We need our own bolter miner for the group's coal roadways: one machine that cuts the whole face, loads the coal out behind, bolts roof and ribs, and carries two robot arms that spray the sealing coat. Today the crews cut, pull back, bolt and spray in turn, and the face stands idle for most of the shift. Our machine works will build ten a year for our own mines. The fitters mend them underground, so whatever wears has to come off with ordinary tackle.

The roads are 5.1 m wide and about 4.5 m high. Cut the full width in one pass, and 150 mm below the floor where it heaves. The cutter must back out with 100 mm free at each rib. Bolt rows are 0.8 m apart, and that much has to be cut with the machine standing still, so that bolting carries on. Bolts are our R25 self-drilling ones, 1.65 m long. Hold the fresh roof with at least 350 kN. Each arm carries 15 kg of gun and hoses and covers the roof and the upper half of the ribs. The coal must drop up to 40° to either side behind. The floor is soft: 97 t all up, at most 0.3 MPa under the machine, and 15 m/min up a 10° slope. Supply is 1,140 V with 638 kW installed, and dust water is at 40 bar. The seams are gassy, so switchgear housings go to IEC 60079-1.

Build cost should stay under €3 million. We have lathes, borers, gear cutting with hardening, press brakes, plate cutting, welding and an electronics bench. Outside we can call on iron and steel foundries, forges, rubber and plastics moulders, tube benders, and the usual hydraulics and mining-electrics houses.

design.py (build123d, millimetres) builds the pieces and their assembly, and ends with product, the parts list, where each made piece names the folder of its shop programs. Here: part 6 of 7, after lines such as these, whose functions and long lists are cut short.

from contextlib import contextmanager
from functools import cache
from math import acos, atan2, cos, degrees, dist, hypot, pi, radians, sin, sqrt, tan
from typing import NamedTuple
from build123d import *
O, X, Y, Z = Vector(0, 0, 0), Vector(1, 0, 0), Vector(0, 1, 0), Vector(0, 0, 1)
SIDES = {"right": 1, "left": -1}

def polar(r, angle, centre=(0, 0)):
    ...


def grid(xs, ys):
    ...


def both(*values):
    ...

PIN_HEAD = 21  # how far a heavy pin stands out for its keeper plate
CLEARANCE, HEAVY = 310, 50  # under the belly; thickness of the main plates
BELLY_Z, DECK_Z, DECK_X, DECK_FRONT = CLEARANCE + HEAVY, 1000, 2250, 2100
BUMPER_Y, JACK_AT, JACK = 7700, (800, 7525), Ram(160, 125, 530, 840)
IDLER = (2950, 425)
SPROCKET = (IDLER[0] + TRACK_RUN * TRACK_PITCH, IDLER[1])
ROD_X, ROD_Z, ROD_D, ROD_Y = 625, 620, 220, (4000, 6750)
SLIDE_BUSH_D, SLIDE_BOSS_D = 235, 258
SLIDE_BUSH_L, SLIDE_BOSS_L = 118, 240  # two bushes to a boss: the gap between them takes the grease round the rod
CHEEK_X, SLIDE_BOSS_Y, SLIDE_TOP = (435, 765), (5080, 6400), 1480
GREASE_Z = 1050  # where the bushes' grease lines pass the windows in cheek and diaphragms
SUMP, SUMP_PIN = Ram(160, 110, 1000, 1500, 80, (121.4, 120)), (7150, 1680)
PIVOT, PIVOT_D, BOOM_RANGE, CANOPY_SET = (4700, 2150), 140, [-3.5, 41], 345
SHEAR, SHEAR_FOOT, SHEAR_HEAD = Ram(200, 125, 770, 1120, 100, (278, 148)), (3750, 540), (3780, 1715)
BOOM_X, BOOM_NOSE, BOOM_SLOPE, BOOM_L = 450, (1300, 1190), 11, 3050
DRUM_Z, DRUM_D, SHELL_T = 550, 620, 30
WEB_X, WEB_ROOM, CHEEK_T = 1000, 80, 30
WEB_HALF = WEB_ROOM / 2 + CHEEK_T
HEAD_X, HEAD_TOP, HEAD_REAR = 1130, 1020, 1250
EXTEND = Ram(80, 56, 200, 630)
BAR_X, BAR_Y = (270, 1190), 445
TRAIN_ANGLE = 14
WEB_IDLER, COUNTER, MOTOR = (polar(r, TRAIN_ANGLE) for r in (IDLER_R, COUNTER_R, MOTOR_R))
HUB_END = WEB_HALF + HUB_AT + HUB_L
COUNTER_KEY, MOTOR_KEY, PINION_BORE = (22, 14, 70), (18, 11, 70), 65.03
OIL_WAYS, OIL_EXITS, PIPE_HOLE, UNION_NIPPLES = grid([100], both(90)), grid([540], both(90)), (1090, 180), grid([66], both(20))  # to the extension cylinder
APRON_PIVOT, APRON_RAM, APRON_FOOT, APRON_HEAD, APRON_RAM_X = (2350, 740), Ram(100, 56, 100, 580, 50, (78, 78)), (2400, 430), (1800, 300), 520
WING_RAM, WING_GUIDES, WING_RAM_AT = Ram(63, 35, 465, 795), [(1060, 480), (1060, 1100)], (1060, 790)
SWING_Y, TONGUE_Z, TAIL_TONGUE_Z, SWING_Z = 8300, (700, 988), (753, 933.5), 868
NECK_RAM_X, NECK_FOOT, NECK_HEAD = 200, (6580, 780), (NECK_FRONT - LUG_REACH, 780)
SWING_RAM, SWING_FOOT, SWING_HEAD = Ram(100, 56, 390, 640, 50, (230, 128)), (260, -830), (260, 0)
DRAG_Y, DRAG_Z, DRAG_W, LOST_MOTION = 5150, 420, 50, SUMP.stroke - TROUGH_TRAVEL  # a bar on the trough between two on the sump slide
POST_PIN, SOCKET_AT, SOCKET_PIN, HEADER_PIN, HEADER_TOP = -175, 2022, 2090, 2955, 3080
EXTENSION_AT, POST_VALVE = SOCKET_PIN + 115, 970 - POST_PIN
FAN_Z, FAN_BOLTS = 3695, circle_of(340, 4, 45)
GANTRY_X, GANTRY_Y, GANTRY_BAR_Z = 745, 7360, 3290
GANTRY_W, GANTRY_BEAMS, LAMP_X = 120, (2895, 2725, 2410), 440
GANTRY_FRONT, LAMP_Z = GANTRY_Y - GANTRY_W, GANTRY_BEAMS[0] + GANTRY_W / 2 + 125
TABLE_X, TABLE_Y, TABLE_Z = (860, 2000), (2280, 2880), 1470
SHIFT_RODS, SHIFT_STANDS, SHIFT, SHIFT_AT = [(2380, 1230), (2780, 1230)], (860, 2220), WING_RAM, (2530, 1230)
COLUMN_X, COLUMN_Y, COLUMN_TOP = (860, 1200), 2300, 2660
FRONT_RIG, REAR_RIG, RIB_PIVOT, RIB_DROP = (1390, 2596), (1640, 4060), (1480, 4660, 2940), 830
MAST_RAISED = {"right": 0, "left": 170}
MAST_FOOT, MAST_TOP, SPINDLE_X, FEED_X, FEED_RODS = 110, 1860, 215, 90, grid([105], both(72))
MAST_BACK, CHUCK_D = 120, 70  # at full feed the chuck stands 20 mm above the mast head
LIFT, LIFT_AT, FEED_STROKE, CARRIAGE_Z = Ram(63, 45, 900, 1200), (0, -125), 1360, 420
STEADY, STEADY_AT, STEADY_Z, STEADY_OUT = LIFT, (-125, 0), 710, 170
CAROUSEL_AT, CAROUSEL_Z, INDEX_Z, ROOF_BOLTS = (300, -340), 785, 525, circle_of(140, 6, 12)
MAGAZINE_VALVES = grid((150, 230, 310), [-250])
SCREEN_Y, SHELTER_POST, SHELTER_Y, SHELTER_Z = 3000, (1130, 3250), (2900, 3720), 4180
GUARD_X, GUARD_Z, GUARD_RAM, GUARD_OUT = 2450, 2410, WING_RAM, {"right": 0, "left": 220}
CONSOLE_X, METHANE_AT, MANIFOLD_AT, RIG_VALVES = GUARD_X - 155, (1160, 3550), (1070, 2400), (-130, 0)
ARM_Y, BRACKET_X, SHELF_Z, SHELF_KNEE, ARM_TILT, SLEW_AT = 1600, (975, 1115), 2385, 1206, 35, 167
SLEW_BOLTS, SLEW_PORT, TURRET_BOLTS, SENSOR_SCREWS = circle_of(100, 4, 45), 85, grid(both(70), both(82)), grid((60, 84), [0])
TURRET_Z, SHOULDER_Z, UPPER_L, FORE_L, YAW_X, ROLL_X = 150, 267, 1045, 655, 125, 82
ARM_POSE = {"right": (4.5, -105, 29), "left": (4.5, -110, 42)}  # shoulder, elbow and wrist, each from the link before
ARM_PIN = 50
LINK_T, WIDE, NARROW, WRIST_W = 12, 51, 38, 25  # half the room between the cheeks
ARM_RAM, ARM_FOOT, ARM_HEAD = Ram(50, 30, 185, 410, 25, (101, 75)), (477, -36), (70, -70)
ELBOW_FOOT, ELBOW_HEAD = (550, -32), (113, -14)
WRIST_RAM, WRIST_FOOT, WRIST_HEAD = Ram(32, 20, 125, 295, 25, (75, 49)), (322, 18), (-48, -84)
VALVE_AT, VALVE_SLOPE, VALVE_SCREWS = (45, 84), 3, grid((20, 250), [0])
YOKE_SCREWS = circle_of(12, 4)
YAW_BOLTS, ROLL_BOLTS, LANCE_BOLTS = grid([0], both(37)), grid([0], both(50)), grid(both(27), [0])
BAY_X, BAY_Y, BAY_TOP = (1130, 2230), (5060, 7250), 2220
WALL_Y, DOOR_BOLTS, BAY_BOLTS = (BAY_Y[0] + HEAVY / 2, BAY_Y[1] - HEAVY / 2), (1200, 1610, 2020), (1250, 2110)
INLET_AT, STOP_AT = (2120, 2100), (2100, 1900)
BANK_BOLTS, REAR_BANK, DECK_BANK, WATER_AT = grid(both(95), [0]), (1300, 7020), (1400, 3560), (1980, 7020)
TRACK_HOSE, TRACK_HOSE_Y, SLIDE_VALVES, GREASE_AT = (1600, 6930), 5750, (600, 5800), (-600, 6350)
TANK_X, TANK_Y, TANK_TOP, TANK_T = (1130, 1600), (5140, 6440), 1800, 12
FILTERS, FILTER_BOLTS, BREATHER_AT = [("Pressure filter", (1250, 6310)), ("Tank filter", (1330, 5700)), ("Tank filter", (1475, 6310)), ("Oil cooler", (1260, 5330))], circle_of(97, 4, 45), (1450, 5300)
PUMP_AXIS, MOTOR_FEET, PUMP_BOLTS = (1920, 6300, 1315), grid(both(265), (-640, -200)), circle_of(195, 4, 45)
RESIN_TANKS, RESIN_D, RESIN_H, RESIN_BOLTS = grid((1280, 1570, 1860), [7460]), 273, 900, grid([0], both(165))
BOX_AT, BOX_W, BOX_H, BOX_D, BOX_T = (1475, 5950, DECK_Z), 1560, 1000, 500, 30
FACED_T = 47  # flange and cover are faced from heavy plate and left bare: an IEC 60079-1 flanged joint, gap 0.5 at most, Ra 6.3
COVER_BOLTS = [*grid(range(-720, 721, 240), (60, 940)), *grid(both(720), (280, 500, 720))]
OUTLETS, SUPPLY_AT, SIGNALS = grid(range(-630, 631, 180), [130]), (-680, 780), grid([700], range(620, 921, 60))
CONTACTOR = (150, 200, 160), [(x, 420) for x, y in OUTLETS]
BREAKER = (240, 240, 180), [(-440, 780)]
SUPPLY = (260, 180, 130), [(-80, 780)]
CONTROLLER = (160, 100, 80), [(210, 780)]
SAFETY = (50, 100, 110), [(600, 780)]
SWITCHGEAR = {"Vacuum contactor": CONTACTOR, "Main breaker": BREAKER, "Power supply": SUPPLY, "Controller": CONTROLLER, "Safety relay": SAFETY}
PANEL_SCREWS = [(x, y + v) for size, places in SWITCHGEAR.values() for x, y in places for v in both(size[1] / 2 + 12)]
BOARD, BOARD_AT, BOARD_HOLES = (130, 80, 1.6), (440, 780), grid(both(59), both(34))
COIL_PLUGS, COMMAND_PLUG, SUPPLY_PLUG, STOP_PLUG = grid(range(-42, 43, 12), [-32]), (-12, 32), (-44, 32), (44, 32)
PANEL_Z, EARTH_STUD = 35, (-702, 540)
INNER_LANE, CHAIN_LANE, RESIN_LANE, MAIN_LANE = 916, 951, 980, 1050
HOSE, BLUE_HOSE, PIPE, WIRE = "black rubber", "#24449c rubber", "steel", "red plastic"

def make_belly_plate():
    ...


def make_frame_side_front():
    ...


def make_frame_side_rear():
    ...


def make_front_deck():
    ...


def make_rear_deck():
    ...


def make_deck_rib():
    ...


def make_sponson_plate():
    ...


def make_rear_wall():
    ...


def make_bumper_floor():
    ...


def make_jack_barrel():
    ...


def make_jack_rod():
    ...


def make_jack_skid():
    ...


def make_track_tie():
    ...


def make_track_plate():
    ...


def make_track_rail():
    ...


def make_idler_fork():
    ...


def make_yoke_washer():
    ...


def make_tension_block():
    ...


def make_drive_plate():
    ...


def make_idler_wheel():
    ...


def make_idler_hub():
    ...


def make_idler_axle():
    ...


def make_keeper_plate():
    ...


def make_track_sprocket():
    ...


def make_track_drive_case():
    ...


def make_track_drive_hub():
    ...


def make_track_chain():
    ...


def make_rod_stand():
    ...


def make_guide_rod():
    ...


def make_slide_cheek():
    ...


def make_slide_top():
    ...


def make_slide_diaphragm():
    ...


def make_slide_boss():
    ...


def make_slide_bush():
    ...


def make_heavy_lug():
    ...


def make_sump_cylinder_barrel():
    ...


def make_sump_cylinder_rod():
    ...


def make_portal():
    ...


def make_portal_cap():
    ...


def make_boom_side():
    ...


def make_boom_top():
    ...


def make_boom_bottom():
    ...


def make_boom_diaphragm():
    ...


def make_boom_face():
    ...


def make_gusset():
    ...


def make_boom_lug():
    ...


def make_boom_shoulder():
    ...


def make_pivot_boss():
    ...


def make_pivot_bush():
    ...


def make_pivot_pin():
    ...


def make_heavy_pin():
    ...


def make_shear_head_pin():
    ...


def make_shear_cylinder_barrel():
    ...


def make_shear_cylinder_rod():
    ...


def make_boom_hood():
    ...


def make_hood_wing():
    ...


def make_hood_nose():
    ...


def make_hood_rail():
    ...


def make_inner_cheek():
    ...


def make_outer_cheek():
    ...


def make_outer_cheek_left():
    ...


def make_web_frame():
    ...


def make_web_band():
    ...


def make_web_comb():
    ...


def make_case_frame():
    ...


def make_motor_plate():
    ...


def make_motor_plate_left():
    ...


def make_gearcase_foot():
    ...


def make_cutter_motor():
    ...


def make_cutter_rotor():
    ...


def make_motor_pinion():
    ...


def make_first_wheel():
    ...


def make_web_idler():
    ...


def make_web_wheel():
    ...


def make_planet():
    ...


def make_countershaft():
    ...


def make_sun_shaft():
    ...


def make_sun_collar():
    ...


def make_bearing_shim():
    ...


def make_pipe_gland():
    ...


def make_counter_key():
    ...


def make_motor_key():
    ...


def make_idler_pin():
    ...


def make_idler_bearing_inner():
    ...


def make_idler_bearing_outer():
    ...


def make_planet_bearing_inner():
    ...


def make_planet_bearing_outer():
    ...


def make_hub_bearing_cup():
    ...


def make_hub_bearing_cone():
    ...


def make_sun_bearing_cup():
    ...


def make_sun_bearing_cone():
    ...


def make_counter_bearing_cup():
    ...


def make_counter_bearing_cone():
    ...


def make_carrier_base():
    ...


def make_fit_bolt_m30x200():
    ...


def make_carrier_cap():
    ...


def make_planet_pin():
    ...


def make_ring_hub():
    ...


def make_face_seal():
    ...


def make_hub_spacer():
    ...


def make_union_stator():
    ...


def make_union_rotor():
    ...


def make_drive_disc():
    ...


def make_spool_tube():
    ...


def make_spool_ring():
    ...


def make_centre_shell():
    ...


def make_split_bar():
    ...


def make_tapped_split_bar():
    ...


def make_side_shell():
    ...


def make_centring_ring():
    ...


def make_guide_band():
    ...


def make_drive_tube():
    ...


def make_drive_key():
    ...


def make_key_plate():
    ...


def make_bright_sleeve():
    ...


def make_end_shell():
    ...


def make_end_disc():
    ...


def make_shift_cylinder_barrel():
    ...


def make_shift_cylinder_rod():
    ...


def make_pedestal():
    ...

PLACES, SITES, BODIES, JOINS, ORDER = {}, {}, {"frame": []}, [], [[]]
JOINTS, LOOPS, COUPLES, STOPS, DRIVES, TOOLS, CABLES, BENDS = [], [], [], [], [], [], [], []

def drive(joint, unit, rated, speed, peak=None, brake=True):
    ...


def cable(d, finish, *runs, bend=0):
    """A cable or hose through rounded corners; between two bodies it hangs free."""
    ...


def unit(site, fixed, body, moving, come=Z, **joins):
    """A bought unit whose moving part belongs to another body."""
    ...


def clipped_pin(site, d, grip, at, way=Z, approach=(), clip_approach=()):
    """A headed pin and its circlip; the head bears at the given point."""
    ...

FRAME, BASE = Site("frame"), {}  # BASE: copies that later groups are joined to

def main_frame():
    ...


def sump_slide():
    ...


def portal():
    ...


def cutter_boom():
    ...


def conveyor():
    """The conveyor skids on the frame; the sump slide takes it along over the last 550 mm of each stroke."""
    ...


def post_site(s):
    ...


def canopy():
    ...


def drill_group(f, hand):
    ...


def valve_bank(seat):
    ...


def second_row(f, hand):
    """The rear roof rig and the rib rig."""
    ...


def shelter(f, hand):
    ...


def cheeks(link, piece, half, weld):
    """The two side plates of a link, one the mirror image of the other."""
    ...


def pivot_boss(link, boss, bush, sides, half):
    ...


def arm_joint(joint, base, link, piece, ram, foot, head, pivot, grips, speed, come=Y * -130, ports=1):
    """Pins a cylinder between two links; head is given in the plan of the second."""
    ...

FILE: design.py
def spray_arm(table, hand):
    x, z = polar(SLEW_AT, ARM_TILT, (SHELF_KNEE, SHELF_Z))
    seat = table.sub((x, ARM_Y, z), (-sin(radians(ARM_TILT)), 0, cos(radians(ARM_TILT))))
    slew = seat.joint("hinge", f"{hand} arm slew", Z * 62, span=[-110, 10])
    turret = slew.sub(Z * SHOULDER_Z, -Y)
    lift, bend, nod = ARM_POSE[hand]
    upper = turret.sub(turn=lift).joint("hinge", f"{hand} shoulder", span=[2 - lift, 72 - lift], after={f"{hand} drill shift": SHIFT.stroke})
    fore = upper.sub(X * UPPER_L, turn=bend).joint("hinge", f"{hand} elbow", span=[-120 - bend, -35 - bend])
    wrist = fore.sub(X * FORE_L, turn=nod).joint("hinge", f"{hand} wrist pitch", span=[-nod, 70 - nod])
    yaw_seat = wrist.sub(X * YAW_X, Y)
    yoke = yaw_seat.joint("hinge", f"{hand} wrist yaw", span=[-60, 60])
    roll_seat = yoke.sub(X * ROLL_X, X)
    lance = roll_seat.joint("hinge", f"{hand} lance roll", Z * 150, span=[-170, 170])
    wide, narrow, slim = (2 * (half + LINK_T) for half in (WIDE, NARROW, WRIST_W))
    with seat.aside(f"{hand} arm", -Y):
        pivot_boss(turret, "Arm boss", "Arm bush", cheeks(turret, "Turret cheek", NARROW, slew.put("Turret plate", Z * TURRET_Z)), narrow / 2)
        drive(slew.body, unit(seat, "Slew base", slew.body, "Slew housing", -Z), 2500, 30)
        slew.screws("Screw M12x40", TURRET_BOLTS, TURRET_Z + 15)
        with upper.aside(upper.body, Y):
            back = upper.put("Upper back", z=Y)
            cheeks(upper, "Upper cheek", WIDE, back)
            pad = upper.sub(VALVE_AT, polar(1, 90 + VALVE_SLOPE))
            pad.put("Arm valves")
            pad.screws("Screw M8x20", VALVE_SCREWS, 12)
        clipped_pin(upper, ARM_PIN, wide, Z * (wide / 2))
        arm_joint(upper, upper, turret, "Arm cylinder", ARM_RAM, ARM_FOOT, ARM_HEAD, (0, 0), (wide, narrow), 30, [X * 160, Y * -130], -1)
        with fore.aside(fore.body, Y):
            pivot_boss(fore, "Arm boss", "Arm bush", cheeks(fore, "Fore cheek", NARROW, fore.put("Fore back", z=Y)), narrow / 2)
        clipped_pin(upper, ARM_PIN, wide, (UPPER_L, 0, wide / 2))
        arm_joint(fore, upper, fore, "Arm cylinder", ARM_RAM, ELBOW_FOOT, ELBOW_HEAD, (UPPER_L, 0), (wide, narrow), 40)
        with fore.aside(wrist.body, X):
            front = wrist.sub(X * 55, X, -Z)
            pivot_boss(wrist, "Wrist boss", "Wrist bush", cheeks(wrist, "Wrist cheek", WRIST_W, front.put("Wrist plate")), slim / 2)
            drive(yoke.body, unit(yaw_seat, "Yaw actuator", yoke.body, "Yaw shaft", X), 350, 60)
            front.screws("Bolt M10x30", YAW_BOLTS, 0, -Z)
            with yoke.aside(yoke.body, X):
                cheeks(yoke, "Yoke cheek", 71, roll_seat.put("Yoke bridge", Z * -LINK_T))
            for way in (Z, -Z):
                yoke.screws("Screw M8x20", YOKE_SCREWS, 81 * way.Z, way)
            drive(lance.body, unit(roll_seat, "Gerotor motor", lance.body, "Gerotor flange"), 80, 90)
            roll_seat.screws("Screw M8x20", ROLL_BOLTS, 10)
            with lance.aside(lance.body, Z):
                pipe = lance.put("Lance tube", Z * 214, weld=lance.put("Shaft flange", Z * 172))
                nozzle = lance.put("Lance tip", Z * 596, weld=pipe)
                lance.put("Lance boss", (0, 13, 274), Y, weld=pipe)
                lance.put("Mixer valve", (0, 25, 274), Y)
            lance.screws("Screw M8x20", LANCE_BOLTS, 182)
        clipped_pin(fore, 25, narrow, (FORE_L, 0, narrow / 2))
        arm_joint(wrist, fore, wrist, "Wrist cylinder", WRIST_RAM, WRIST_FOOT, WRIST_HEAD, (FORE_L, 0), (narrow, slim), 60)
        for cover in (upper.sub(Z * (wide / 2)), fore.sub((FORE_L, 0, narrow / 2), turn=180)):
            cover.put("Pivot sensor")
            cover.screws("Screw M8x20", SENSOR_SCREWS, 10)
    seat.screws("Screw M12x40", SLEW_BOLTS, -20, -Z)
    TOOLS.append({"on": nozzle, "at": lance.point(0, 0, 666), "payload_kg": 15})
    BASE[hand, "arm"] = slew, upper, fore, wrist, yoke, lance


def power_pack(f, deck):
    middle = f.sub((sum(TANK_X) / 2, sum(TANK_Y) / 2))
    walls = [middle.put("Tank side", z=-Y, come=Z, weld=deck)]
    walls += [middle.put("Tank side", z=Y, x=-X, come=Z, weld=[deck, *walls])]
    f.put("Tank lid", Z * TANK_TOP, weld=walls)
    f.put("Tank breather", (*BREATHER_AT, TANK_TOP + 20))
    for piece, at in FILTERS:
        f.put(piece, (*at, TANK_TOP + 20))
        f.sub(at).screws("Bolt M10x30", FILTER_BOLTS, TANK_TOP + 35)
    seat = f.sub(PUMP_AXIS, Y, -X)
    drive("pump", unit(seat, "Pump motor", seat.joint("hinge", "pump").body, "Pump rotor", Y), 850, 8880, 1900, brake=False)
    f.sub(PUMP_AXIS[:2]).screws("Bolt M24x55", MOTOR_FEET, DECK_Z + 30)
    with seat.aside("pump", [Z * 150, Y * 2000]):
        pump = seat.sub(z=-Z)
        unit(pump, "Pump", "pump", "Pump shaft")
        pump.on("pump").put("Motor key", (32.5 - 0.62 * MOTOR_KEY[1], 0, 79), X, Z, come=X * 30)
    seat.screws("Bolt M20x55", PUMP_BOLTS, 25, travel=480, approach=[Y * 2000])


def enclosure(f, deck):
    box = f.sub(BOX_AT, X)
    with f.aside("enclosure", Z):
        back = box.put("Enclosure back", Z * -BOX_T, weld=deck)
        box.put("Mounting panel", Z * (PANEL_Z - 15), weld=[box.put("Flat rib", (x, y, 10), X, Z, come=Z, weld=back) for x, y in grid((-590, 50), (265, 780))])
        box.screws("Screw M8x20", [EARTH_STUD], PANEL_Z)  # the earth core's ring lug lies under its head
        tops = [box.put("Enclosure top", Y * y, -Y, come=Z, weld=back) for y in (BOX_T, BOX_H)]
        ends = [box.put("Enclosure end", X * x, X, come=Z, weld=[back, *tops]) for x in (-BOX_W / 2, BOX_W / 2 - BOX_T)]
        box.put("Enclosure flange", Z * BOX_D, weld=[*tops, *ends])
        box.bring([box.set("Power socket", (*at, -BOX_T), -Z, weld=back) for at in (*OUTLETS, SUPPLY_AT)], -Z)
        box.bring([box.set("Signal socket", (*at, -BOX_T), -Z) for at in SIGNALS], -Z)
        for piece, (size, places) in SWITCHGEAR.items():
            for x, y in places:
                box.put(piece, (x, y, PANEL_Z), come=[Z * 200, Vector(-x, BOX_H / 2 - y), Z * 600])
        box.screws("Screw M8x20", PANEL_SCREWS, PANEL_Z + 4, travel=250, approach=[Y * -30, Z * 600])
        board = box.sub((*BOARD_AT, PANEL_Z))
        board.bring([board.set("Board standoff", at) for at in BOARD_HOLES], Z)
        board.put("Coil driver board", Z * 15)
        board.screws("Screw M4x8", BOARD_HOLES, 15 + BOARD[2])
        box.put("Enclosure cover", Z * (BOX_D + FACED_T))
        box.screws("Screw M16x70", COVER_BOLTS, BOX_D + 2 * FACED_T)


def service_bay(f, hand):
    """The electrics stand on the right, the hydraulics on the left."""
    deck = BASE[hand]["rear"]
    walls = [f.put("Bay wall", Y * y, -Y, come=Z, weld=deck) for y in (BAY_Y[0] + HEAVY, BAY_Y[1])]
    valve_bank(f.sub((*REAR_BANK, DECK_Z)))
    valve_bank(f.sub((*DECK_BANK, DECK_Z)))
    f.on("sump").put("Valve block", (*SLIDE_VALVES, SLIDE_TOP + HEAVY))
    f.put("Stop station", (STOP_AT[0], BAY_Y[0], STOP_AT[1]), -Y, come=Y * -150)
    if hand == "right":
        enclosure(f, deck)
        f.put("Power socket", (INLET_AT[0], BAY_Y[1], INLET_AT[1]), Y, weld=walls[1])
    else:
        power_pack(f, deck)
        f.put("Water unit", (*WATER_AT, DECK_Z))
        f.sub(WATER_AT).screws("Screw M12x40", BANK_BOLTS, DECK_Z + 15)
        FRAME.on("sump").put("Grease pump", (*GREASE_AT, SLIDE_TOP + HEAVY))
    f.put("Bay roof", Z * BAY_TOP)
    f.screws("Screw M16x70", grid(BAY_BOLTS, WALL_Y), BAY_TOP + 40)
    f.put("Bay cover", X * BAY_X[1], X)
    f.sub(z=X).screws("Screw M16x50", grid(WALL_Y, DOOR_BOLTS), BAY_X[1] + 25)
    for at in RESIN_TANKS:
        tank = f.sub((*at, DECK_Z))
        tank.put("Resin tank", come=Y)
        tank.screws("Screw M12x40", RESIN_BOLTS, 12)
        tank.put("Metering pump", (0, -40, RESIN_H + 22))
        tank.put("Tank breather", (0, 80, RESIN_H + 22))


def port(piece, k, ram, far=False, out=80):
    """The last two corners of a twin hose to a cylinder's valve; k counts the copies."""
    return SITES[piece + " barrel"][k].via(*((ram.d / 2 + 6 + x, 0, ram.ports[far]) for x in (out, 0)))


def crossing(f, x, y, z):
    """Across the machine, behind the portal."""
    return f.via((x, y, z), (-x, y, z))


def enclosure_wiring(box):
    def link(d, finish, a, b, height):
        cable(d, finish, box.via(a, (*a[:2], height), (*b[:2], height), b))

    def terminal(unit, x=0, y=0, k=0):
        return unit[1][k][0] + x, unit[1][k][1] + y, PANEL_Z + unit[0][2]

    plug = lambda at: (BOARD_AT[0] + at[0], BOARD_AT[1] + at[1], PANEL_Z + 15 + BOARD[2])
    link(40, WIRE, (*SUPPLY_AT, 40), terminal(BREAKER, 0, 60), 350)  # three silicone cores of 120 mm2; laminated flat bars link the contactors
    link(12, WIRE, terminal(BREAKER, 90, 0), terminal(SUPPLY, -80), 280)
    link(40, WIRE, terminal(BREAKER, 0, -80), terminal(CONTACTOR, -20, 70), 350)
    link(12, "green plastic", (SUPPLY_AT[0] - 25, SUPPLY_AT[1], 40), (*EARTH_STUD, PANEL_Z + 8), 120)  # earth core
    for k, at in enumerate(OUTLETS):
        link(24, WIRE, terminal(CONTACTOR, 0, -70, k), (*at, 40), 310)
        link(4, HOSE, plug(COIL_PLUGS[k]), terminal(CONTACTOR, 50, 20, k), 420 - 8 * k)
        if k:
            link(24, WIRE, terminal(CONTACTOR, 10, 70, k - 1), terminal(CONTACTOR, -15, 70, k), 290)
    link(8, HOSE, terminal(SUPPLY, 20), terminal(CONTROLLER, -60), 210)
    link(4, HOSE, terminal(SUPPLY, 20, 50), plug(SUPPLY_PLUG), 215)
    link(4, HOSE, terminal(SUPPLY, 20, -50), terminal(SAFETY, -10, -40), 230)
    link(6, HOSE, terminal(CONTROLLER, 60, 20), plug(COMMAND_PLUG), 170)
    link(4, HOSE, plug(STOP_PLUG), terminal(SAFETY, -10, 32), 185)
    sources = [terminal(CONTROLLER, 0, -40), terminal(CONTROLLER, 50, -40), terminal(SAFETY, 12, -20), terminal(SAFETY, 12, 20), terminal(CONTROLLER, 0, 35), terminal(SUPPLY, 0, 62)]
    for k, (source, at) in enumerate(zip(sources, SIGNALS)):
        link(6, HOSE, source, (*at, 10), 250 + 8 * k)


def power_cables(f):
    def outlet(k, z):
        x, y, low = BOX_AT[0] - BOX_T - 110, BOX_AT[1] + OUTLETS[k][0], DECK_Z + OUTLETS[k][1]
        return f.via((x, y, low), (1165, y, low), (1165, y, z))

    left, slide, boom = f.side(-1), f.on("sump"), f.on("boom")
    y, z = BOX_AT[1] + SUPPLY_AT[0], DECK_Z + SUPPLY_AT[1]
    cable(70, HOSE, f.via((INLET_AT[0], BAY_Y[1] - 70, INLET_AT[1]), (INLET_AT[0], 6800, INLET_AT[1]), (1110, 6000, 2160), (1110, y + 180, 2160), (1110, y, z),
                          (BOX_AT[0] - BOX_T - 110, y, z)))  # 3 x 185 mm2 and earth
    cable(44, HOSE, outlet(3, 1840), f.via((MAIN_LANE, 6400, 1840)), crossing(f, MAIN_LANE, 7430, 1840),
          left.via((MAIN_LANE, 7100, 1840), (PUMP_AXIS[0], 6500, 2050), (PUMP_AXIS[0], PUMP_AXIS[1] - 220, 2050), (PUMP_AXIS[0], PUMP_AXIS[1] - 220, PUMP_AXIS[2] + 340)))
    cable(24, HOSE, outlet(7, 1480), f.via((MAIN_LANE, 6850, 1480), (MAIN_LANE, 7580, 1480), (830, 7580, 2000), (822, GANTRY_Y, 2300), (822, GANTRY_Y, 3300), (822, 7200, 3650)),
          f.on("duct").via((520, 7150, FAN_Z), (320, 7150, FAN_Z)))
    for k, s in enumerate(SIDES.values()):
        g = f.side(s)
        cable(48, HOSE, outlet(1 + k, 1900 + 120 * k), slide.side(s).via((215, 6050, 1950), (215, 6050, 1560), (205, 5100, 1560), (205, 4900, 2020)), boom_lane(205 * s),
              boom.side(s).via((205, 1135, 1060), (205, 1135, DRUM_Z + MOTOR[1] + 100)))
        lead = f.via((1335, 5320, 1130), (INNER_LANE, 5320, 1130)) if s > 0 else [*outlet(4, 1780), *f.via((1000, 6500, 1780)), *crossing(f, 1000, 7400, 1780), *g.via((1000, 6750, 1780), (INNER_LANE, 6500, 1016))]
        cable(28, HOSE, lead, g.via((INNER_LANE, 5000, 1016), (INNER_LANE, 2050, 1016), (1300, 2050, 1016), (1550, 2040, 880)), g.on("apron").via((1550, 2000, 660)), SITES["Spinner drive"][k].via((330, 620, 50), (330, 620, -130), (125, 620, -130)))
        lead = outlet(6 - k, 1560 + 60 * k) + f.via((MAIN_LANE, 6750, 1560 + 60 * k), (MAIN_LANE, 7500, 1560 + 60 * k))
        cable(28, HOSE, lead, g.via((560, 7500, 1640), (560, 7750, 1640), (560, 7850, 2150)), g.on("tail").via((470, 8600, 2050), (470, 8750, 1450), (585, 9350, 1235), (585, 9570, 1235)))


def signal_cables(f):
    def socket(k, x):
        y, z = BOX_AT[1] + SIGNALS[k][0], DECK_Z + SIGNALS[k][1]
        return f.via((BOX_AT[0] - BOX_T - 45, y, z), (x, y, z)), z

    def up_the_gantry(k, lane):
        start, z = socket(k, 1110)
        return start + f.via((1110, 7540, z), (lane, 7540, 2000), (lane, GANTRY_Y + 70, 2150))

    stop = lambda side, z: side.via((1120, BAY_Y[0] - 40, z), (1900, BAY_Y[0] - 40, STOP_AT[1]), (STOP_AT[0] - 50, BAY_Y[0] - 40, STOP_AT[1]))
    start, z = socket(0, REAR_BANK[0])
    cable(12, HOSE, start, f.via((*REAR_BANK, z), (*REAR_BANK, DECK_Z + 330)))
    start, z = socket(2, 1120)
    cable(10, HOSE, start, stop(f, z))
    start, z = socket(3, 1110)
    cable(10, HOSE, start, crossing(f, 1110, 7365, z), stop(f.side(-1), z))
    cable(10, HOSE, up_the_gantry(1, 700), f.via((700, GANTRY_Y + 70, 2310), (-280, GANTRY_Y + 70, 2310), (-280, GANTRY_FRONT, 2310), (39 - LAMP_X, GANTRY_FRONT, 2310)))
    for k, x in enumerate(both(LAMP_X)):
        lane, y = 720 + 20 * k, GANTRY_Y + 100 - 25 * k
        cable(10, HOSE, up_the_gantry(4 + k, lane), f.via((lane, y, LAMP_Z), (x, y, LAMP_Z), (x, GANTRY_FRONT + 80, LAMP_Z)))


def boom_lane(x):
    """Under the boom's hood, from the pivot to the head."""
    return FRAME.on("boom").sub((0, *BOOM_NOSE), (0, *polar(1, 90 + BOOM_SLOPE))).via((x, BOOM_L + 100, 44), (x, 380, 44), (x, 80, -140))

def fluid_supply(f):
    (x, y), (px, py), (rx, ry), (sx, sy), (cx, cy), lid = REAR_BANK, *(at for piece, at in FILTERS), TANK_TOP + 100
    pump_x, pump_y, pump_z = PUMP_AXIS[0], PUMP_AXIS[1] + 330, PUMP_AXIS[2]
    inlet_y = pump_y + 30
    cable(90, HOSE, f.via((sx, sy + 75, lid), (sx, inlet_y, lid), (sx, inlet_y, pump_z), (pump_x - 150, inlet_y, pump_z)))  # suction, DN76
    cable(40, HOSE, f.via((pump_x, pump_y, pump_z + 150), (pump_x, pump_y, lid - 50), (px, pump_y + 150, lid), (px, py + 75, lid)))
    cable(40, HOSE, f.via((px - 75, py, lid), (1000, py, lid), (1000, 6650, lid), (x, y + 35, 1600), (x, y + 35, DECK_Z + 330)))
    cable(40, HOSE, f.via((x, y - 35, DECK_Z + 330), (x, y - 35, 1520), (1362, 6560, 1520), (1362, 6560, lid), (1362, 6100, lid), (rx, ry + 75, lid)))
    half = [(x + 78, y + 40, 1290), (1560, y + 40, 1290), (1560, 7130, 1700), (MAIN_LANE, 7130, 1700), (MAIN_LANE, 7450, 1700)]
    cable(50, HOSE, f.via(*half), f.side(-1).via(*half[::-1]))
    cable(24, HOSE, FRAME.via((x - 78, 7043, 1300), (1105, 7043, 1300), (1105, 7043, 1450), (910, 7043, 1450), (910, 7043, 1960)), port("Sump cylinder", 0, SUMP, out=177))
    swing = SWING_Y + SWING_FOOT[1] + SWING_RAM.ports[1]
    cable(16, HOSE, FRAME.via((x - 78, 7075, 1160), (1030, 7075, 1160), (1030, 7700, 1160), (850, 7700, 1480), (620, 7560, 1480)), FRAME.on("tail lift").via((468, swing, 1300), (462, swing, 1100)), port("Swing cylinder", 0, SWING_RAM, True, 135))
    slide, boom = f.on("sump"), f.on("boom")
    for k, s in enumerate(SIDES.values()):
        lead = f.via(*((u, v + 80 * k, z) for u, v, z in ((WATER_AT[0], 6940, DECK_Z + 380), (WATER_AT[0], 6940, 2150), (1700, 5650, 2150), (1000, 5400, 2150))))
        cable(32, HOSE, lead, slide.side(s).via((150, 5900, 1850), (150, 5900, 1560), (150, 5500, 1560), (70, 5100, 1560), (70, 4900, 2020)), boom_lane(-70 * s),
              boom.side(s).via((125, 1165, 1055), (125, 1165, DRUM_Z + MOTOR[1] + 100)))
        cable(32, HOSE, boom.side(s).via((270, 1165, DRUM_Z + MOTOR[1] + 100), (270, 1165, 1070), (40, 800, 1075), (40, BAR_Y, HEAD_TOP + 75), (BAR_X[0] - 10, BAR_Y, HEAD_TOP + 75)))
        gx, gy = -GREASE_AT[0] * s, GREASE_AT[1] - 80
        cable(6, PIPE, slide.side(s).via((gx, gy, 1560 + 30 * k), (gx, gy - 100, 1560 + 30 * k), (720 * s, 5900, 1540 + 10 * k), (720 * s, 5550, 1540 + 10 * k), (880, 5550, 1550), (880, 5000, 1550), (880, *PIVOT), (CHEEK_X[1] + HEAVY + PIN_HEAD, *PIVOT)))
        for n, boss in enumerate(SLIDE_BOSS_Y):
            v, high, middle = GREASE_AT[1] + 20 * n - 10, SLIDE_TOP + HEAVY + 20, boss + SLIDE_BOSS_L / 2
            cable(6, PIPE, slide.side(s).via((gx + 80, v, high), (840, v, high), (840, v, 1400), (840, 5850 + 50 * n, GREASE_Z + 100), (840, 5850 + 50 * n, GREASE_Z), (ROD_X, 5850 + 50 * n, GREASE_Z),
                                             (ROD_X, middle, GREASE_Z), (ROD_X, middle, ROD_Z + SLIDE_BOSS_D / 2)))
        crown = post_site(s).on("canopy").via((80, -100, HEADER_TOP + 60), (80, -100, HEADER_TOP - 30))
        cable(12, HOSE, FRAME.side(s).on("duct").via((60, 6500, FAN_Z + 314), (60, 6500, 4080), (300, 6100, 3998), (300, 2900, 3998)), FRAME.side(s).on("canopy").via((690, 2700, 4090), (690, 1900, 4040), (690, 1700, 4045)), crown)
    cable(24, HOSE, f.via((WATER_AT[0], 7100, DECK_Z + 380), (WATER_AT[0], 7100, 2020), (1650, 6800, 2080), (cx + 35, cy, 2080), (cx + 35, cy, lid + 10)))
    cable(24, HOSE, f.via((cx - 35, cy, lid + 10), (cx - 35, cy, 2040), (pump_x, 5550, 2040), (pump_x, 5550, pump_z + 240)))
    cable(24, HOSE, f.via((pump_x, 5750, pump_z + 240), (pump_x, 5750, 2100), (pump_x, 7100, 2100), (822, 7100, 2100), (822, GANTRY_Y, 2400), (822, GANTRY_Y, 3300), (822, 7200, 3650)), f.on("duct").via((520, 7150, FAN_Z), (320, 7150, FAN_Z)))
    cable(8, HOSE, slide.via((SLIDE_VALVES[0], SLIDE_VALVES[1] + 35, 1620), (SLIDE_VALVES[0], GREASE_AT[1] - 80, 1620)))


def rear_hoses(f, k):
    (x, y), (sx, sy), slide, head = REAR_BANK, SLIDE_VALVES, f.on("sump"), f.on("boom").sub(Z * DRUM_Z)
    cable(32, HOSE, f.via((x + 78, y - 40, 1200), (*TRACK_HOSE, 1200), (*TRACK_HOSE, IDLER[1]), (TRACK_HOSE[0], TRACK_HOSE_Y, IDLER[1]), (905, TRACK_HOSE_Y, IDLER[1]), (905, SPROCKET[0] - 110, IDLER[1])))
    cable(20, HOSE, f.via((x - 78, y + 45, 1044), (1060, y + 45, 1044)), port("Jack", k, JACK, out=157))
    hole = NECK_FOOT[0] + APRON_RAM.ports[1]
    cable(16, HOSE, f.via((x - 78, y, 1100), (1010, y, 1100), (1010, 6840, 1100), (620, 6840, 1100)), f.on("conveyor").via((450, hole, 950), (450, hole, 610)), port("Apron cylinder", k, APRON_RAM, True, 103))
    cable(50, HOSE, f.via((x - 78, y - 40, 1042), (MAIN_LANE, y - 40, 1042), (MAIN_LANE, DECK_BANK[1] + 40, 1042), (DECK_BANK[0] - 78, DECK_BANK[1] + 40, 1042)))
    cable(36, HOSE, f.via((x - 78, y - 40, 1200), (965, y - 40, 1200), (965, 5150, 1200), (965, 5150, 1750)), slide.via((sx, sy, 1750), (sx, sy, SLIDE_TOP + HEAVY + 150)))
    cable(24, HOSE, slide.via((sx + 10, sy - 35, 1560), (ROD_X, 5010, 1560), (ROD_X, 5010, 1150), (ROD_X, 4300, 1150)), port("Shear cylinder", k, SHEAR, True, 120))
    for n, (inner, outer, nipple) in enumerate(zip(OIL_WAYS, OIL_EXITS, UNION_NIPPLES)):
        web, drum = head.sub(X * WEB_X, X), head.on(f"{list(SIDES)[k]} drum").sub(z=X, turn=TRAIN_ANGLE)
        train, lane, floor = web.sub(turn=TRAIN_ANGLE), 10 * n - 5, WEB_ROOM / 2 + 5
        cable(6, HOSE, slide.via((sx - 20, sy - 35, 1620 + lane), (420, 5000, 1620 + lane), (405 + 2 * lane, PIVOT[0] + 100, PIVOT[1] - 100 + lane)), f.on("boom").via((420, 4450, 1270 + lane), (420, 2700, 950 + lane), (520, 2550, 920 + lane), (520, 1750, 790 + lane)),
              head.via((PIPE_HOLE[0], 1450, PIPE_HOLE[1] + lane), (PIPE_HOLE[0], 1100, PIPE_HOLE[1] + lane)),
              train.via((outer[0] + 80, outer[1], WEB_HALF + 11), (outer[0] + 17, outer[1], WEB_HALF + 11)))
        cable(6, PIPE, train.via((*outer, WEB_HALF - 18), (outer[0] - 12, outer[1], floor), (*inner, floor), (*inner, WEB_HALF + 277)))
        z = WEB_X + HUB_END + 80
        cable(6, PIPE, drum.via((*nipple, z + 5), (78, nipple[1] * 0.4 * n, z + EXTEND.ports[n]), (EXTEND.d / 2 + 6, 0, z + EXTEND.ports[n])))
    pumps = [(u, v - 40, DECK_Z + RESIN_H + 290) for u, v in RESIN_TANKS]
    cable(8, HOSE, f.via((x - 78, y + 20, 1240), (1122, y + 20, 1240), (1122, 7280, 1240), (1122, 7280, 2260), (pumps[0][0] - 10, pumps[0][1], 2260), (pumps[0][0] - 10, *pumps[0][1:])))
    for a, b in zip(pumps, pumps[1:]):
        cable(8, HOSE, f.via((a[0] + 10, *a[1:]), (a[0] + 10, a[1], 2240), (b[0] - 10, b[1], 2240), (b[0] - 10, *b[1:])))


def platform_hoses(f, hand, k):
    (x, y), table, apron = DECK_BANK, f.on(f"{hand} drill shift"), f.on("apron")
    lane = lambda v, z, u, low: f.via((x - 78, y + v, z), (u, y + v, z), (u, 2980, low))
    chain = lambda v: [*f.via((1900, v, 1022)), *table.via(*((u, v, z) for u, z in ((2050, 1022), (2240, 1022), (2408, 1116), (2421, 1320), (2312, 1472), (2153, 1558), (1984, 1585), (1823, 1600), (1410, 1617))))]
    mx, my = MANIFOLD_AT
    cable(38, HOSE, lane(-35, 1130, CHAIN_LANE, 1022), f.via((CHAIN_LANE, 2291, 1022)), chain(2291), table.via((1300, my - 35, 1620), (mx + 55, my - 35, 1620)))
    for n, (u, v) in enumerate(RESIN_TANKS):
        high, low, across = DECK_Z + RESIN_H + 60 + 16 * n, 1042 - 16 * n, 2319 + 15 * n
        cable(14, HOSE, f.via((u, v - 75, high), (u, 7310, high), (1085 + 15 * n, 7310, high), (1085 + 15 * n, 7310, low + 90), (1100, 6850, low + 90), (RESIN_LANE, 6450, low + 70), (RESIN_LANE, 6100, low), (RESIN_LANE, across, low)),
              chain(across), table.via((1330, my + 15 * n, 1620), (mx + 55, my + 15 * n, 1620)))
    cable(16, HOSE, lane(-10, 1075, RESIN_LANE + 5, 1075), f.via((RESIN_LANE + 5, SHIFT_AT[0], 1075)), port("Side cylinder", 2 + k, SHIFT, True, 100))
    cable(20, HOSE, lane(50, 1180, INNER_LANE, 1042), f.via((INNER_LANE, 2040, 1042), (1700, 2040, 1042)), apron.via((1700, 1800, WING_RAM_AT[1]), (1306, 1700, WING_RAM_AT[1])), port("Side cylinder", k, WING_RAM))
    cable(20, HOSE, lane(20, 1220, INNER_LANE, 1064), f.via((INNER_LANE, 2030, 1064), (700, 2030, 930), (500, 2060, 760)), port("Apron cylinder", 2 + k, APRON_RAM, out=100))
    for n, u in enumerate(both(55)):
        barrel = SITES["Post cylinder barrel"][k]
        cable(20, HOSE, lane(-10 - 30 * n, 1260 + 40 * n, INNER_LANE, 1086 + 22 * n), f.via((INNER_LANE, 2090, 1086 + 22 * n)), barrel.via((110, 30 + 22 * n, 375 + 22 * n), (86, 30 + 22 * n, 850), (88, u, POST_VALVE - 120), (88, u, POST_VALVE)))
    post_y = SHELTER_POST[1] + 115
    up = lambda n, z: f.via((x - 40 + 30 * n, y, DECK_Z + 330), (x - 40 + 30 * n, y, 1450), (1160 + 30 * n, post_y, 1650), (1160 + 30 * n, post_y, z))
    cable(10, HOSE, up(0, SHELTER_Z - 30), f.via((METHANE_AT[0], METHANE_AT[1] - 50, SHELTER_Z - 30)))
    console = SITES["Drill console"][k]
    cable(10, HOSE, up(1, GUARD_Z + 150), f.via((1400, post_y, GUARD_Z + 150), (1400, 3080, 3300), (1550, 3080, 3300), (1800, 3060, GUARD_Z + 350)), console.via((-40, -750, 40), (-40, -100, 40)))
    cable(16, HOSE, up(2, GUARD_Z - 125), port("Side cylinder", 4 + k, GUARD_RAM))
    centre, rocker, rig = BASE[f"{hand} rear rig", "gimbal"]
    rig_hoses(3 * k + 1, f.via((x + 78, y + 40, 1100), (1620, y + 40, 1100), (1620, 3780, 1100), (1620, 3780, 1750)) + rig.via((RIG_VALVES[0], -240, 140)))
    cable(16, HOSE, f.via((x + 78, y + 40, 1180), (1570, y + 40, 1180), (1570, 3780, 1300)), centre.via((470, -305, -300), (470, -305, 0), (470, -110, 0)))
    cable(16, HOSE, f.via((x + 78, y + 40, 1260), (1545, y + 40, 1260), (1545, 3700, 1560)), rocker.via((0, -300, 0), (0, -155, 0)))
    px, py, pz = RIB_PIVOT
    stand = lambda n: f.via((x + 78, y - 40 * n, 1060), (1590 + 50 * n, y - 40 * n, 1060), (1590 + 50 * n, 3900, 1020), (1640 + 30 * n, py + 120 + 80 * n, 1020), (1640 + 30 * n, py + 120 + 80 * n, pz - 450))
    rig_hoses(3 * k + 2, stand(0) + f.via((px + 400, py + 40, pz - 450)) + f.on(f"{hand} rib tilt").via((px + 380, py - 300, pz - 450), (px + 380, py - 390, pz - RIB_DROP + 140), (px + RIG_VALVES[0], py - 390, pz - RIB_DROP + 140)))
    cable(16, HOSE, stand(1), f.via((1740, py + 200, pz - 300), (1740, py + 200, pz), (px + 110, py + 200, pz)))


def rig_hoses(k, lead, raised=0):
    """The bundle to a rig's valve block, and the twin hoses from there to lift, feed and drill head."""
    rig, mast, (x, y) = SITES["Rig foot"][k], SITES["Mast"][k].sub(Z * -MAST_FOOT), RIG_VALVES
    near, far = MAST_BACK + 22, MAST_BACK + 36
    cable(28, HOSE, lead, rig.via((x, y - 35, 140)))
    cable(12, HOSE, rig.via((x, y - 35, 25 + LIFT.ports[0])), port("Lift cylinder", k + (k + 2) // 3, LIFT, out=85))
    cable(10, HOSE, rig.via((x - 30, 15, 120), (-215, 15, 120), (-215, near, 200), (-90, near, 600), (-90, near, 850)), mast.via((74, near, 850 - raised), (74, near, 220), (74, 28, 220)))
    cable(16, HOSE, rig.via((x - 30, -15, 120), (-245, -15, 120), (-245, far, 200), (-95, far, 650), (-95, far, 900)),
          mast.via(*((u, far, z) for u, z in ((150, 900 - raised), (150, 200), (320, 200), (320, 900))), (320, 40, 900)),
          SITES["Drill head"][k].via((115, 0, -60), (115, 0, -220), (55, 0, -220)))


def column_hoses(f, hand, k):
    table, (mx, my) = f.on(f"{hand} drill shift"), MANIFOLD_AT
    bank = table.sub((1040, COLUMN_Y + 80, COLUMN_TOP + 25))
    centre, rocker, rig = BASE[f"{hand} front rig", "gimbal"]
    rig_hoses(3 * k, table.via((mx + 30, my - 30, TABLE_Z + 290), (mx + 30, my - 30, 2150), (1260, my - 30, 2150)) + rig.via((RIG_VALVES[0], -200, 140)), MAST_RAISED[hand])
    cable(16, HOSE, table.via((mx, my + 55, 1530), (mx, 2850, 1530)), centre.via((470, 260, -110), (470, 260, 0), (470, 110, 0)))
    cable(16, HOSE, table.via((mx + 55, my - 20, 1720), (1280, my - 50, 1720)), rocker.via((0, -240, 50), (0, -155, 50)))
    frame = SITES["Magazine frame"][k]
    for n, (x, y) in enumerate(MAGAZINE_VALVES):
        u, z = mx - 40 + 22 * n, 2330 - 40 * n
        cable(20, BLUE_HOSE, table.via((u, my - 30, TABLE_Z + 290), (u, my - 30, z), (1300, my - 50, z)), frame.via((60, 260 - 45 * n, 55), (x, 260 - 45 * n, 55), (x, INDEX_Z - 150, 55)))
    for n, (v, z) in enumerate(grid((0, 50), (1660, 1725))):
        cable(56, HOSE, table.via((mx - 55, my + v, z), (660 + 35 * n, my + 2 * v, z), (700 + 35 * n, 2480 + 2 * v, 2250), (560 + 55 * n, 2480, 2560), (620 + 50 * n, 2420, 2970 - 65 * n)), bank.via((-78, 0, 285 - 65 * n)))
    for v in both(25):
        cable(50, BLUE_HOSE, table.via((mx + v, my + 25, TABLE_Z + 290), (mx + v, my + 25, 2085), (1035 + v, 2000, 2085), (1035 + v, 2000, 1720 + v), (COLUMN_X[1] - 10, COLUMN_Y - 68, 1800 + v)))
    start = polar(SLEW_AT + SLEW_PORT, ARM_TILT, (SHELF_KNEE, SHELF_Z))
    bow = polar(420, ARM_TILT - 90, start)
    cable(70, HOSE, table.via((start[0], ARM_Y, start[1]), (bow[0], ARM_Y, bow[1]), (1690, 1900, 1690), (1400, 2000, 1670), (COLUMN_X[1] + 72, COLUMN_Y - 71, 1790)))
    for n in range(5):
        cable(14, HOSE, table.via((COLUMN_X[1] + 36 * n, COLUMN_Y - 55, 1630), (COLUMN_X[1] + 28 * n, COLUMN_Y - 55, 1485 + 7 * n), (1370, COLUMN_Y - 20, 1485 + 7 * n)))
    cable(16, HOSE, bank.via((-10, 0, 330), (-10, 0, 560), (120, 0, 560)), port("Lift cylinder", 4 * k + 1, STEADY, out=100))
    cable(12, HOSE, frame.via((230, INDEX_Z - 90, 105), (230, INDEX_Z - 90, 300), (150, INDEX_Z + 95, 300)), SITES["Gerotor motor"][3 * k].via((0, 150, 70), (0, 39, 70)))
    cable(12, HOSE, frame.via((340, INDEX_Z - 90, 70), (520, INDEX_Z - 90, 70), (715, 610, 70), (715, 610, -60), (520, 1100, -40)), SITES["Gerotor motor"][3 * k + 1].via((0, -150, 70), (0, -39, 70)))


def arm_hoses(hand, k):
    slew, upper, fore, wrist, yoke, lance = BASE[hand, "arm"]
    over_elbow = lambda z: [*upper.via((357, 150, z), (480, 125, z), (820, 104, z), (1010, 88, z)), *fore.via((85, 166, z), (290, 141, z), (440, 106, z))]
    for v in (-24, 0, 24):  # pressure, return and resin, each DN10
        cable(20, HOSE, slew.via((-125, v, 105), (-275, v, 105), (-275, v, 330)), upper.via((-110, 143, -v), (22, 145, -v)), bend=120)
    cable(8, HOSE, upper.via((330, 160, -58), (330, 160, -100), (436, -120, -100)), port("Arm cylinder", 2 * k, ARM_RAM, out=55))
    cable(8, HOSE, upper.via((356, 180, -45), (450, 170, -95), (594, 100, -100), (594, -115, -100)), port("Arm cylinder", 2 * k + 1, ARM_RAM, out=55))
    cable(8, HOSE, over_elbow(-24), fore.via((480, 125, -100), (500, -110, -100)), port("Wrist cylinder", k, WRIST_RAM, True, 55))
    cable(10, HOSE, over_elbow(8), fore.via((540, 190, 8)), wrist.via((YAW_X, 150, -95), (YAW_X, 20, -95), (YAW_X, 20, -49)))
    cable(10, HOSE, over_elbow(24), fore.via((500, 150, 110), (570, 250, 130)), yoke.via((40, 0, 170), (150, 0, 110), (150, 0, 39)))
    cable(14, HOSE, over_elbow(-8), fore.via((520, 140, -100), (480, -130, -110), (600, -190, -60)), yoke.via((20, 0, -140), (165, 0, -110), (165, 0, -39)))
    cable(5, HOSE, upper.via((60, 130, 58), (60, 130, 80), (0, 90, 78), (0, 48, 78)))
    cable(5, HOSE, over_elbow(33), fore.via((480, 110, 66), (FORE_L, 90, 66), (FORE_L, 48, 66)))
    cable(10, HOSE, lance.via((0, 38, 161), (0, 82, 161), (0, 82, 274), (0, 47, 274)))
    cable(8, HOSE, lance.via((15, 36, 274), (55, 36, 274), (40, -70, 380), (0, -45, 530), (0, -13, 600)), bend=150)


def hoses_and_cables():
    enclosure_wiring(FRAME.sub(BOX_AT, X))
    power_cables(FRAME)
    signal_cables(FRAME)
    fluid_supply(FRAME.side(-1))
    for k, (hand, s) in enumerate(SIDES.items()):
        rear_hoses(FRAME.side(s), k)
        platform_hoses(FRAME.side(s), hand, k)
        column_hoses(FRAME.side(s), hand, k)
        arm_hoses(hand, k)


def build():
    main_frame()
    conveyor()
    sump_slide()
    portal()
    cutter_boom()
    for hand, s in SIDES.items():
        spray_arm(drill_group(FRAME.side(s), hand), hand)
        second_row(FRAME.side(s), hand)
        service_bay(FRAME.side(s), hand)
    canopy()
    for hand, s in SIDES.items():
        shelter(FRAME.side(s), hand)
    hoses_and_cables()


def stage(k, moves, each_side):
    running = {"spinner": 270 * k, **{f"{rig} rig spindle": 720 * k for rig in ("front", "rear", "rib")}}
    sides = {f"{hand} {joint}": value for hand in SIDES for joint, value in {**running, **each_side}.items()}
    return {"move": {"drum": 180 * k, "flight chain": 720 * k, "pump": 1080 * k, "fan": 1080 * k, **moves, **sides}, "seconds": 1.5}


SHOW = [
    stage(1, {"canopy": CANOPY_SET, "boom": BOOM_RANGE[1], "tail": 20, "tail lift": 6},
          {"jack": 180, "rib guard": 150, "front rig tilt": 6, "front rig pitch": 2, "front rig lift": 300, "front rig steady": 280, "front rig carousel": 60, "rear rig tilt": -17, "rear rig lift": 760,
           "rib tilt": 85, "shoulder": 25, "elbow": 65, "wrist pitch": 25}),
    stage(2, {"sump": SUMP.stroke, "conveyor": -LOST_MOTION},
          {"rib rig lift": 60, "front rig lift": 600, "front rig steady": 0, **{f"{rig} rig feed": FEED_STROKE for rig in ("front", "rear", "rib")},
           "arm slew": -30, "shoulder": 10, "elbow": 45, "wrist yaw": 35, "lance roll": 90}),
    stage(3, {"boom": -0.9, "tail": -20, "tail lift": 0},
          {"rib rig lift": 0, "front rig lift": 0, "rear rig lift": 0, "front rig feed": 0, "rear rig feed": 0, "rib rig feed": 0, "front rig tilt": 0, "front rig pitch": 0, "rear rig tilt": 0,
           "arm slew": -15, "shoulder": 5, "elbow": 10, "wrist pitch": -20, "wrist yaw": -35, "lance roll": -90}),
    stage(4, {"boom": 0, "canopy": 0, "sump": 0, "conveyor": 0, "tail": 0},
          {"track": 160, "jack": 0, "drill shift": 200, "rib guard": 0, "drum end": -200, "wing": -300, "front rig loader": 80, "rib tilt": 0,
           "arm slew": 0, "shoulder": 0, "elbow": 0, "wrist pitch": 0, "wrist yaw": 0, "lance roll": 0}),
]


if __name__ == "__main__":
    build()
    assembly = Compound(children=[
        *[place * make_belly_plate() for place in PLACES["Belly plate"]],  # Belly plate
        *[place * make_frame_side_front() for place in PLACES["Frame side front"]],  # Frame side front
        *[place * make_frame_side_rear() for place in PLACES["Frame side rear"]],  # Frame side rear
        *[place * make_front_deck() for place in PLACES["Front deck"]],  # Front deck
        *[place * make_rear_deck() for place in PLACES["Rear deck"]],  # Rear deck
        *[place * make_deck_rib() for place in PLACES["Deck rib"]],  # Deck rib
        *[place * make_sponson_plate() for place in PLACES["Sponson plate"]],  # Sponson plate
        *[place * make_rear_wall() for place in PLACES["Rear wall"]],  # Rear wall
        *[place * make_bumper_floor() for place in PLACES["Bumper floor"]],  # Bumper floor
        *[place * make_jack_barrel() for place in PLACES["Jack barrel"]],  # Jack barrel
        *[place * make_jack_rod() for place in PLACES["Jack rod"]],  # Jack rod
        *[place * make_jack_skid() for place in PLACES["Jack skid"]],  # Jack skid
        *[place * make_track_tie() for place in PLACES["Track tie"]],  # Track tie
        *[place * make_track_plate() for place in PLACES["Track plate"]],  # Track plate
        *[place * make_track_rail() for place in PLACES["Track rail"]],  # Track rail
        *[place * make_idler_fork() for place in PLACES["Idler fork"]],  # Idler fork
        *[place * make_yoke_washer() for place in PLACES["Yoke washer"]],  # Yoke washer
        *[place * make_tension_block() for place in PLACES["Tension block"]],  # Tension block
        *[place * make_drive_plate() for place in PLACES["Drive plate"]],  # Drive plate
        *[place * make_idler_wheel() for place in PLACES["Idler wheel"]],  # Idler wheel
        *[place * make_idler_hub() for place in PLACES["Idler hub"]],  # Idler hub
        *[place * make_idler_axle() for place in PLACES["Idler axle"]],  # Idler axle
        *[place * make_keeper_plate() for place in PLACES["Keeper plate"]],  # Keeper plate
        *[place * make_track_sprocket() for place in PLACES["Track sprocket"]],  # Track sprocket
        *[place * make_track_drive_case() for place in PLACES["Track drive case"]],  # Track drive case
        *[place * make_track_drive_hub() for place in PLACES["Track drive hub"]],  # Track drive hub
        *[place * make_track_chain() for place in PLACES["Track chain"]],  # Track chain
        *[place * make_rod_stand() for place in PLACES["Rod stand"]],  # Rod stand
        *[place * make_guide_rod() for place in PLACES["Guide rod"]],  # Guide rod
        *[place * make_slide_cheek() for place in PLACES["Slide cheek"]],  # Slide cheek
        *[place * make_slide_top() for place in PLACES["Slide top"]],  # Slide top
        *[place * make_slide_diaphragm() for place in PLACES["Slide diaphragm"]],  # Slide diaphragm
        *[place * make_slide_boss() for place in PLACES["Slide boss"]],  # Slide boss
        *[place * make_slide_bush() for place in PLACES["Slide bush"]],  # Slide bush
        *[place * make_heavy_lug() for place in PLACES["Heavy lug"]],  # Heavy lug
        *[place * make_sump_cylinder_barrel() for place in PLACES["Sump cylinder barrel"]],  # Sump cylinder barrel
        *[place * make_sump_cylinder_rod() for place in PLACES["Sump cylinder rod"]],  # Sump cylinder rod
        *[place * make_portal() for place in PLACES["Portal"]],  # Portal
        *[place * make_portal_cap() for place in PLACES["Portal cap"]],  # Portal cap
        *[place * make_boom_side() for place in PLACES["Boom side"]],  # Boom side
        *[place * make_boom_top() for place in PLACES["Boom top"]],  # Boom top
        *[place * make_boom_bottom() for place in PLACES["Boom bottom"]],  # Boom bottom
        *[place * make_boom_diaphragm() for place in PLACES["Boom diaphragm"]],  # Boom diaphragm
        *[place * make_boom_face() for place in PLACES["Boom face"]],  # Boom face
        *[place * make_gusset() for place in PLACES["Gusset"]],  # Gusset
        *[place * make_boom_lug() for place in PLACES["Boom lug"]],  # Boom lug
        *[place * make_boom_shoulder() for place in PLACES["Boom shoulder"]],  # Boom shoulder
        *[place * make_pivot_boss() for place in PLACES["Pivot boss"]],  # Pivot boss
        *[place * make_pivot_bush() for place in PLACES["Pivot bush"]],  # Pivot bush
        *[place * make_pivot_pin() for place in PLACES["Pivot pin"]],  # Pivot pin
        *[place * make_heavy_pin() for place in PLACES["Heavy pin"]],  # Heavy pin
        *[place * make_shear_head_pin() for place in PLACES["Shear head pin"]],  # Shear head pin
        *[place * make_shear_cylinder_barrel() for place in PLACES["Shear cylinder barrel"]],  # Shear cylinder barrel
        *[place * make_shear_cylinder_rod() for place in PLACES["Shear cylinder rod"]],  # Shear cylinder rod
        *[place * make_boom_hood() for place in PLACES["Boom hood"]],  # Boom hood
        *[place * make_hood_wing() for place in PLACES["Hood wing"]],  # Hood wing
        *[place * make_hood_nose() for place in PLACES["Hood nose"]],  # Hood nose
        *[place * make_hood_rail() for place in PLACES["Hood rail"]],  # Hood rail
        *[place * make_inner_cheek() for place in PLACES["Inner cheek"]],  # Inner cheek
        *[place * make_outer_cheek() for place in PLACES["Outer cheek"]],  # Outer cheek
        *[place * make_outer_cheek_left() for place in PLACES["Outer cheek left"]],  # Outer cheek left
        *[place * make_web_frame() for place in PLACES["Web frame"]],  # Web frame
        *[place * make_web_band() for place in PLACES["Web band"]],  # Web band
        *[place * make_web_comb() for place in PLACES["Web comb"]],  # Web comb
        *[place * make_case_frame() for place in PLACES["Case frame"]],  # Case frame
        *[place * make_motor_plate() for place in PLACES["Motor plate"]],  # Motor plate
        *[place * make_motor_plate_left() for place in PLACES["Motor plate left"]],  # Motor plate left
        *[place * make_gearcase_foot() for place in PLACES["Gearcase foot"]],  # Gearcase foot
        *[place * make_cutter_motor() for place in PLACES["Cutter motor"]],  # Cutter motor
        *[place * make_cutter_rotor() for place in PLACES["Cutter rotor"]],  # Cutter rotor
        *[place * make_motor_pinion() for place in PLACES["Motor pinion"]],  # Motor pinion
        *[place * make_first_wheel() for place in PLACES["First wheel"]],  # First wheel
        *[place * make_web_idler() for place in PLACES["Web idler"]],  # Web idler
        *[place * make_web_wheel() for place in PLACES["Web wheel"]],  # Web wheel
        *[place * make_planet() for place in PLACES["Planet"]],  # Planet
        *[place * make_countershaft() for place in PLACES["Countershaft"]],  # Countershaft
        *[place * make_sun_shaft() for place in PLACES["Sun shaft"]],  # Sun shaft
        *[place * make_sun_collar() for place in PLACES["Sun collar"]],  # Sun collar
        *[place * make_bearing_shim() for place in PLACES["Bearing shim"]],  # Bearing shim
        *[place * make_pipe_gland() for place in PLACES["Pipe gland"]],  # Pipe gland
        *[place * make_counter_key() for place in PLACES["Counter key"]],  # Counter key
        *[place * make_motor_key() for place in PLACES["Motor key"]],  # Motor key
        *[place * make_idler_pin() for place in PLACES["Idler pin"]],  # Idler pin
        *[place * make_idler_bearing_inner() for place in PLACES["Idler bearing inner"]],  # Idler bearing inner
        *[place * make_idler_bearing_outer() for place in PLACES["Idler bearing outer"]],  # Idler bearing outer
        *[place * make_planet_bearing_inner() for place in PLACES["Planet bearing inner"]],  # Planet bearing inner
        *[place * make_planet_bearing_outer() for place in PLACES["Planet bearing outer"]],  # Planet bearing outer
        *[place * make_hub_bearing_cup() for place in PLACES["Hub bearing cup"]],  # Hub bearing cup
        *[place * make_hub_bearing_cone() for place in PLACES["Hub bearing cone"]],  # Hub bearing cone
        *[place * make_sun_bearing_cup() for place in PLACES["Sun bearing cup"]],  # Sun bearing cup
        *[place * make_sun_bearing_cone() for place in PLACES["Sun bearing cone"]],  # Sun bearing cone
        *[place * make_counter_bearing_cup() for place in PLACES["Counter bearing cup"]],  # Counter bearing cup
        *[place * make_counter_bearing_cone() for place in PLACES["Counter bearing cone"]],  # Counter bearing cone
        *[place * make_carrier_base() for place in PLACES["Carrier base"]],  # Carrier base
        *[place * make_fit_bolt_m30x200() for place in PLACES["Fit bolt M30x200"]],  # Fit bolt M30x200
        *[place * make_carrier_cap() for place in PLACES["Carrier cap"]],  # Carrier cap
        *[place * make_planet_pin() for place in PLACES["Planet pin"]],  # Planet pin
        *[place * make_ring_hub() for place in PLACES["Ring hub"]],  # Ring hub
        *[place * make_face_seal() for place in PLACES["Face seal"]],  # Face seal
        *[place * make_hub_spacer() for place in PLACES["Hub spacer"]],  # Hub spacer
        *[place * make_union_stator() for place in PLACES["Union stator"]],  # Union stator
        *[place * make_union_rotor() for place in PLACES["Union rotor"]],  # Union rotor
        *[place * make_drive_disc() for place in PLACES["Drive disc"]],  # Drive disc
        *[place * make_spool_tube() for place in PLACES["Spool tube"]],  # Spool tube
        *[place * make_spool_ring() for place in PLACES["Spool ring"]],  # Spool ring
        *[place * make_centre_shell() for place in PLACES["Centre shell"]],  # Centre shell
        *[place * make_split_bar() for place in PLACES["Split bar"]],  # Split bar
        *[place * make_tapped_split_bar() for place in PLACES["Tapped split bar"]],  # Tapped split bar
        *[place * make_side_shell() for place in PLACES["Side shell"]],  # Side shell
        *[place * make_centring_ring() for place in PLACES["Centring ring"]],  # Centring ring
        *[place * make_guide_band() for place in PLACES["Guide band"]],  # Guide band
        *[place * make_drive_tube() for place in PLACES["Drive tube"]],  # Drive tube
        *[place * make_drive_key() for place in PLACES["Drive key"]],  # Drive key
        *[place * make_key_plate() for place in PLACES["Key plate"]],  # Key plate
        *[place * make_bright_sleeve() for place in PLACES["Bright sleeve"]],  # Bright sleeve
        *[place * make_end_shell() for place in PLACES["End shell"]],  # End shell
        *[place * make_end_disc() for place in PLACES["End disc"]],  # End disc
        *[place * make_shift_cylinder_barrel() for place in PLACES["Shift cylinder barrel"]],  # Shift cylinder barrel
        *[place * make_shift_cylinder_rod() for place in PLACES["Shift cylinder rod"]],  # Shift cylinder rod
        *[place * make_pedestal() for place in PLACES["Pedestal"]],  # Pedestal
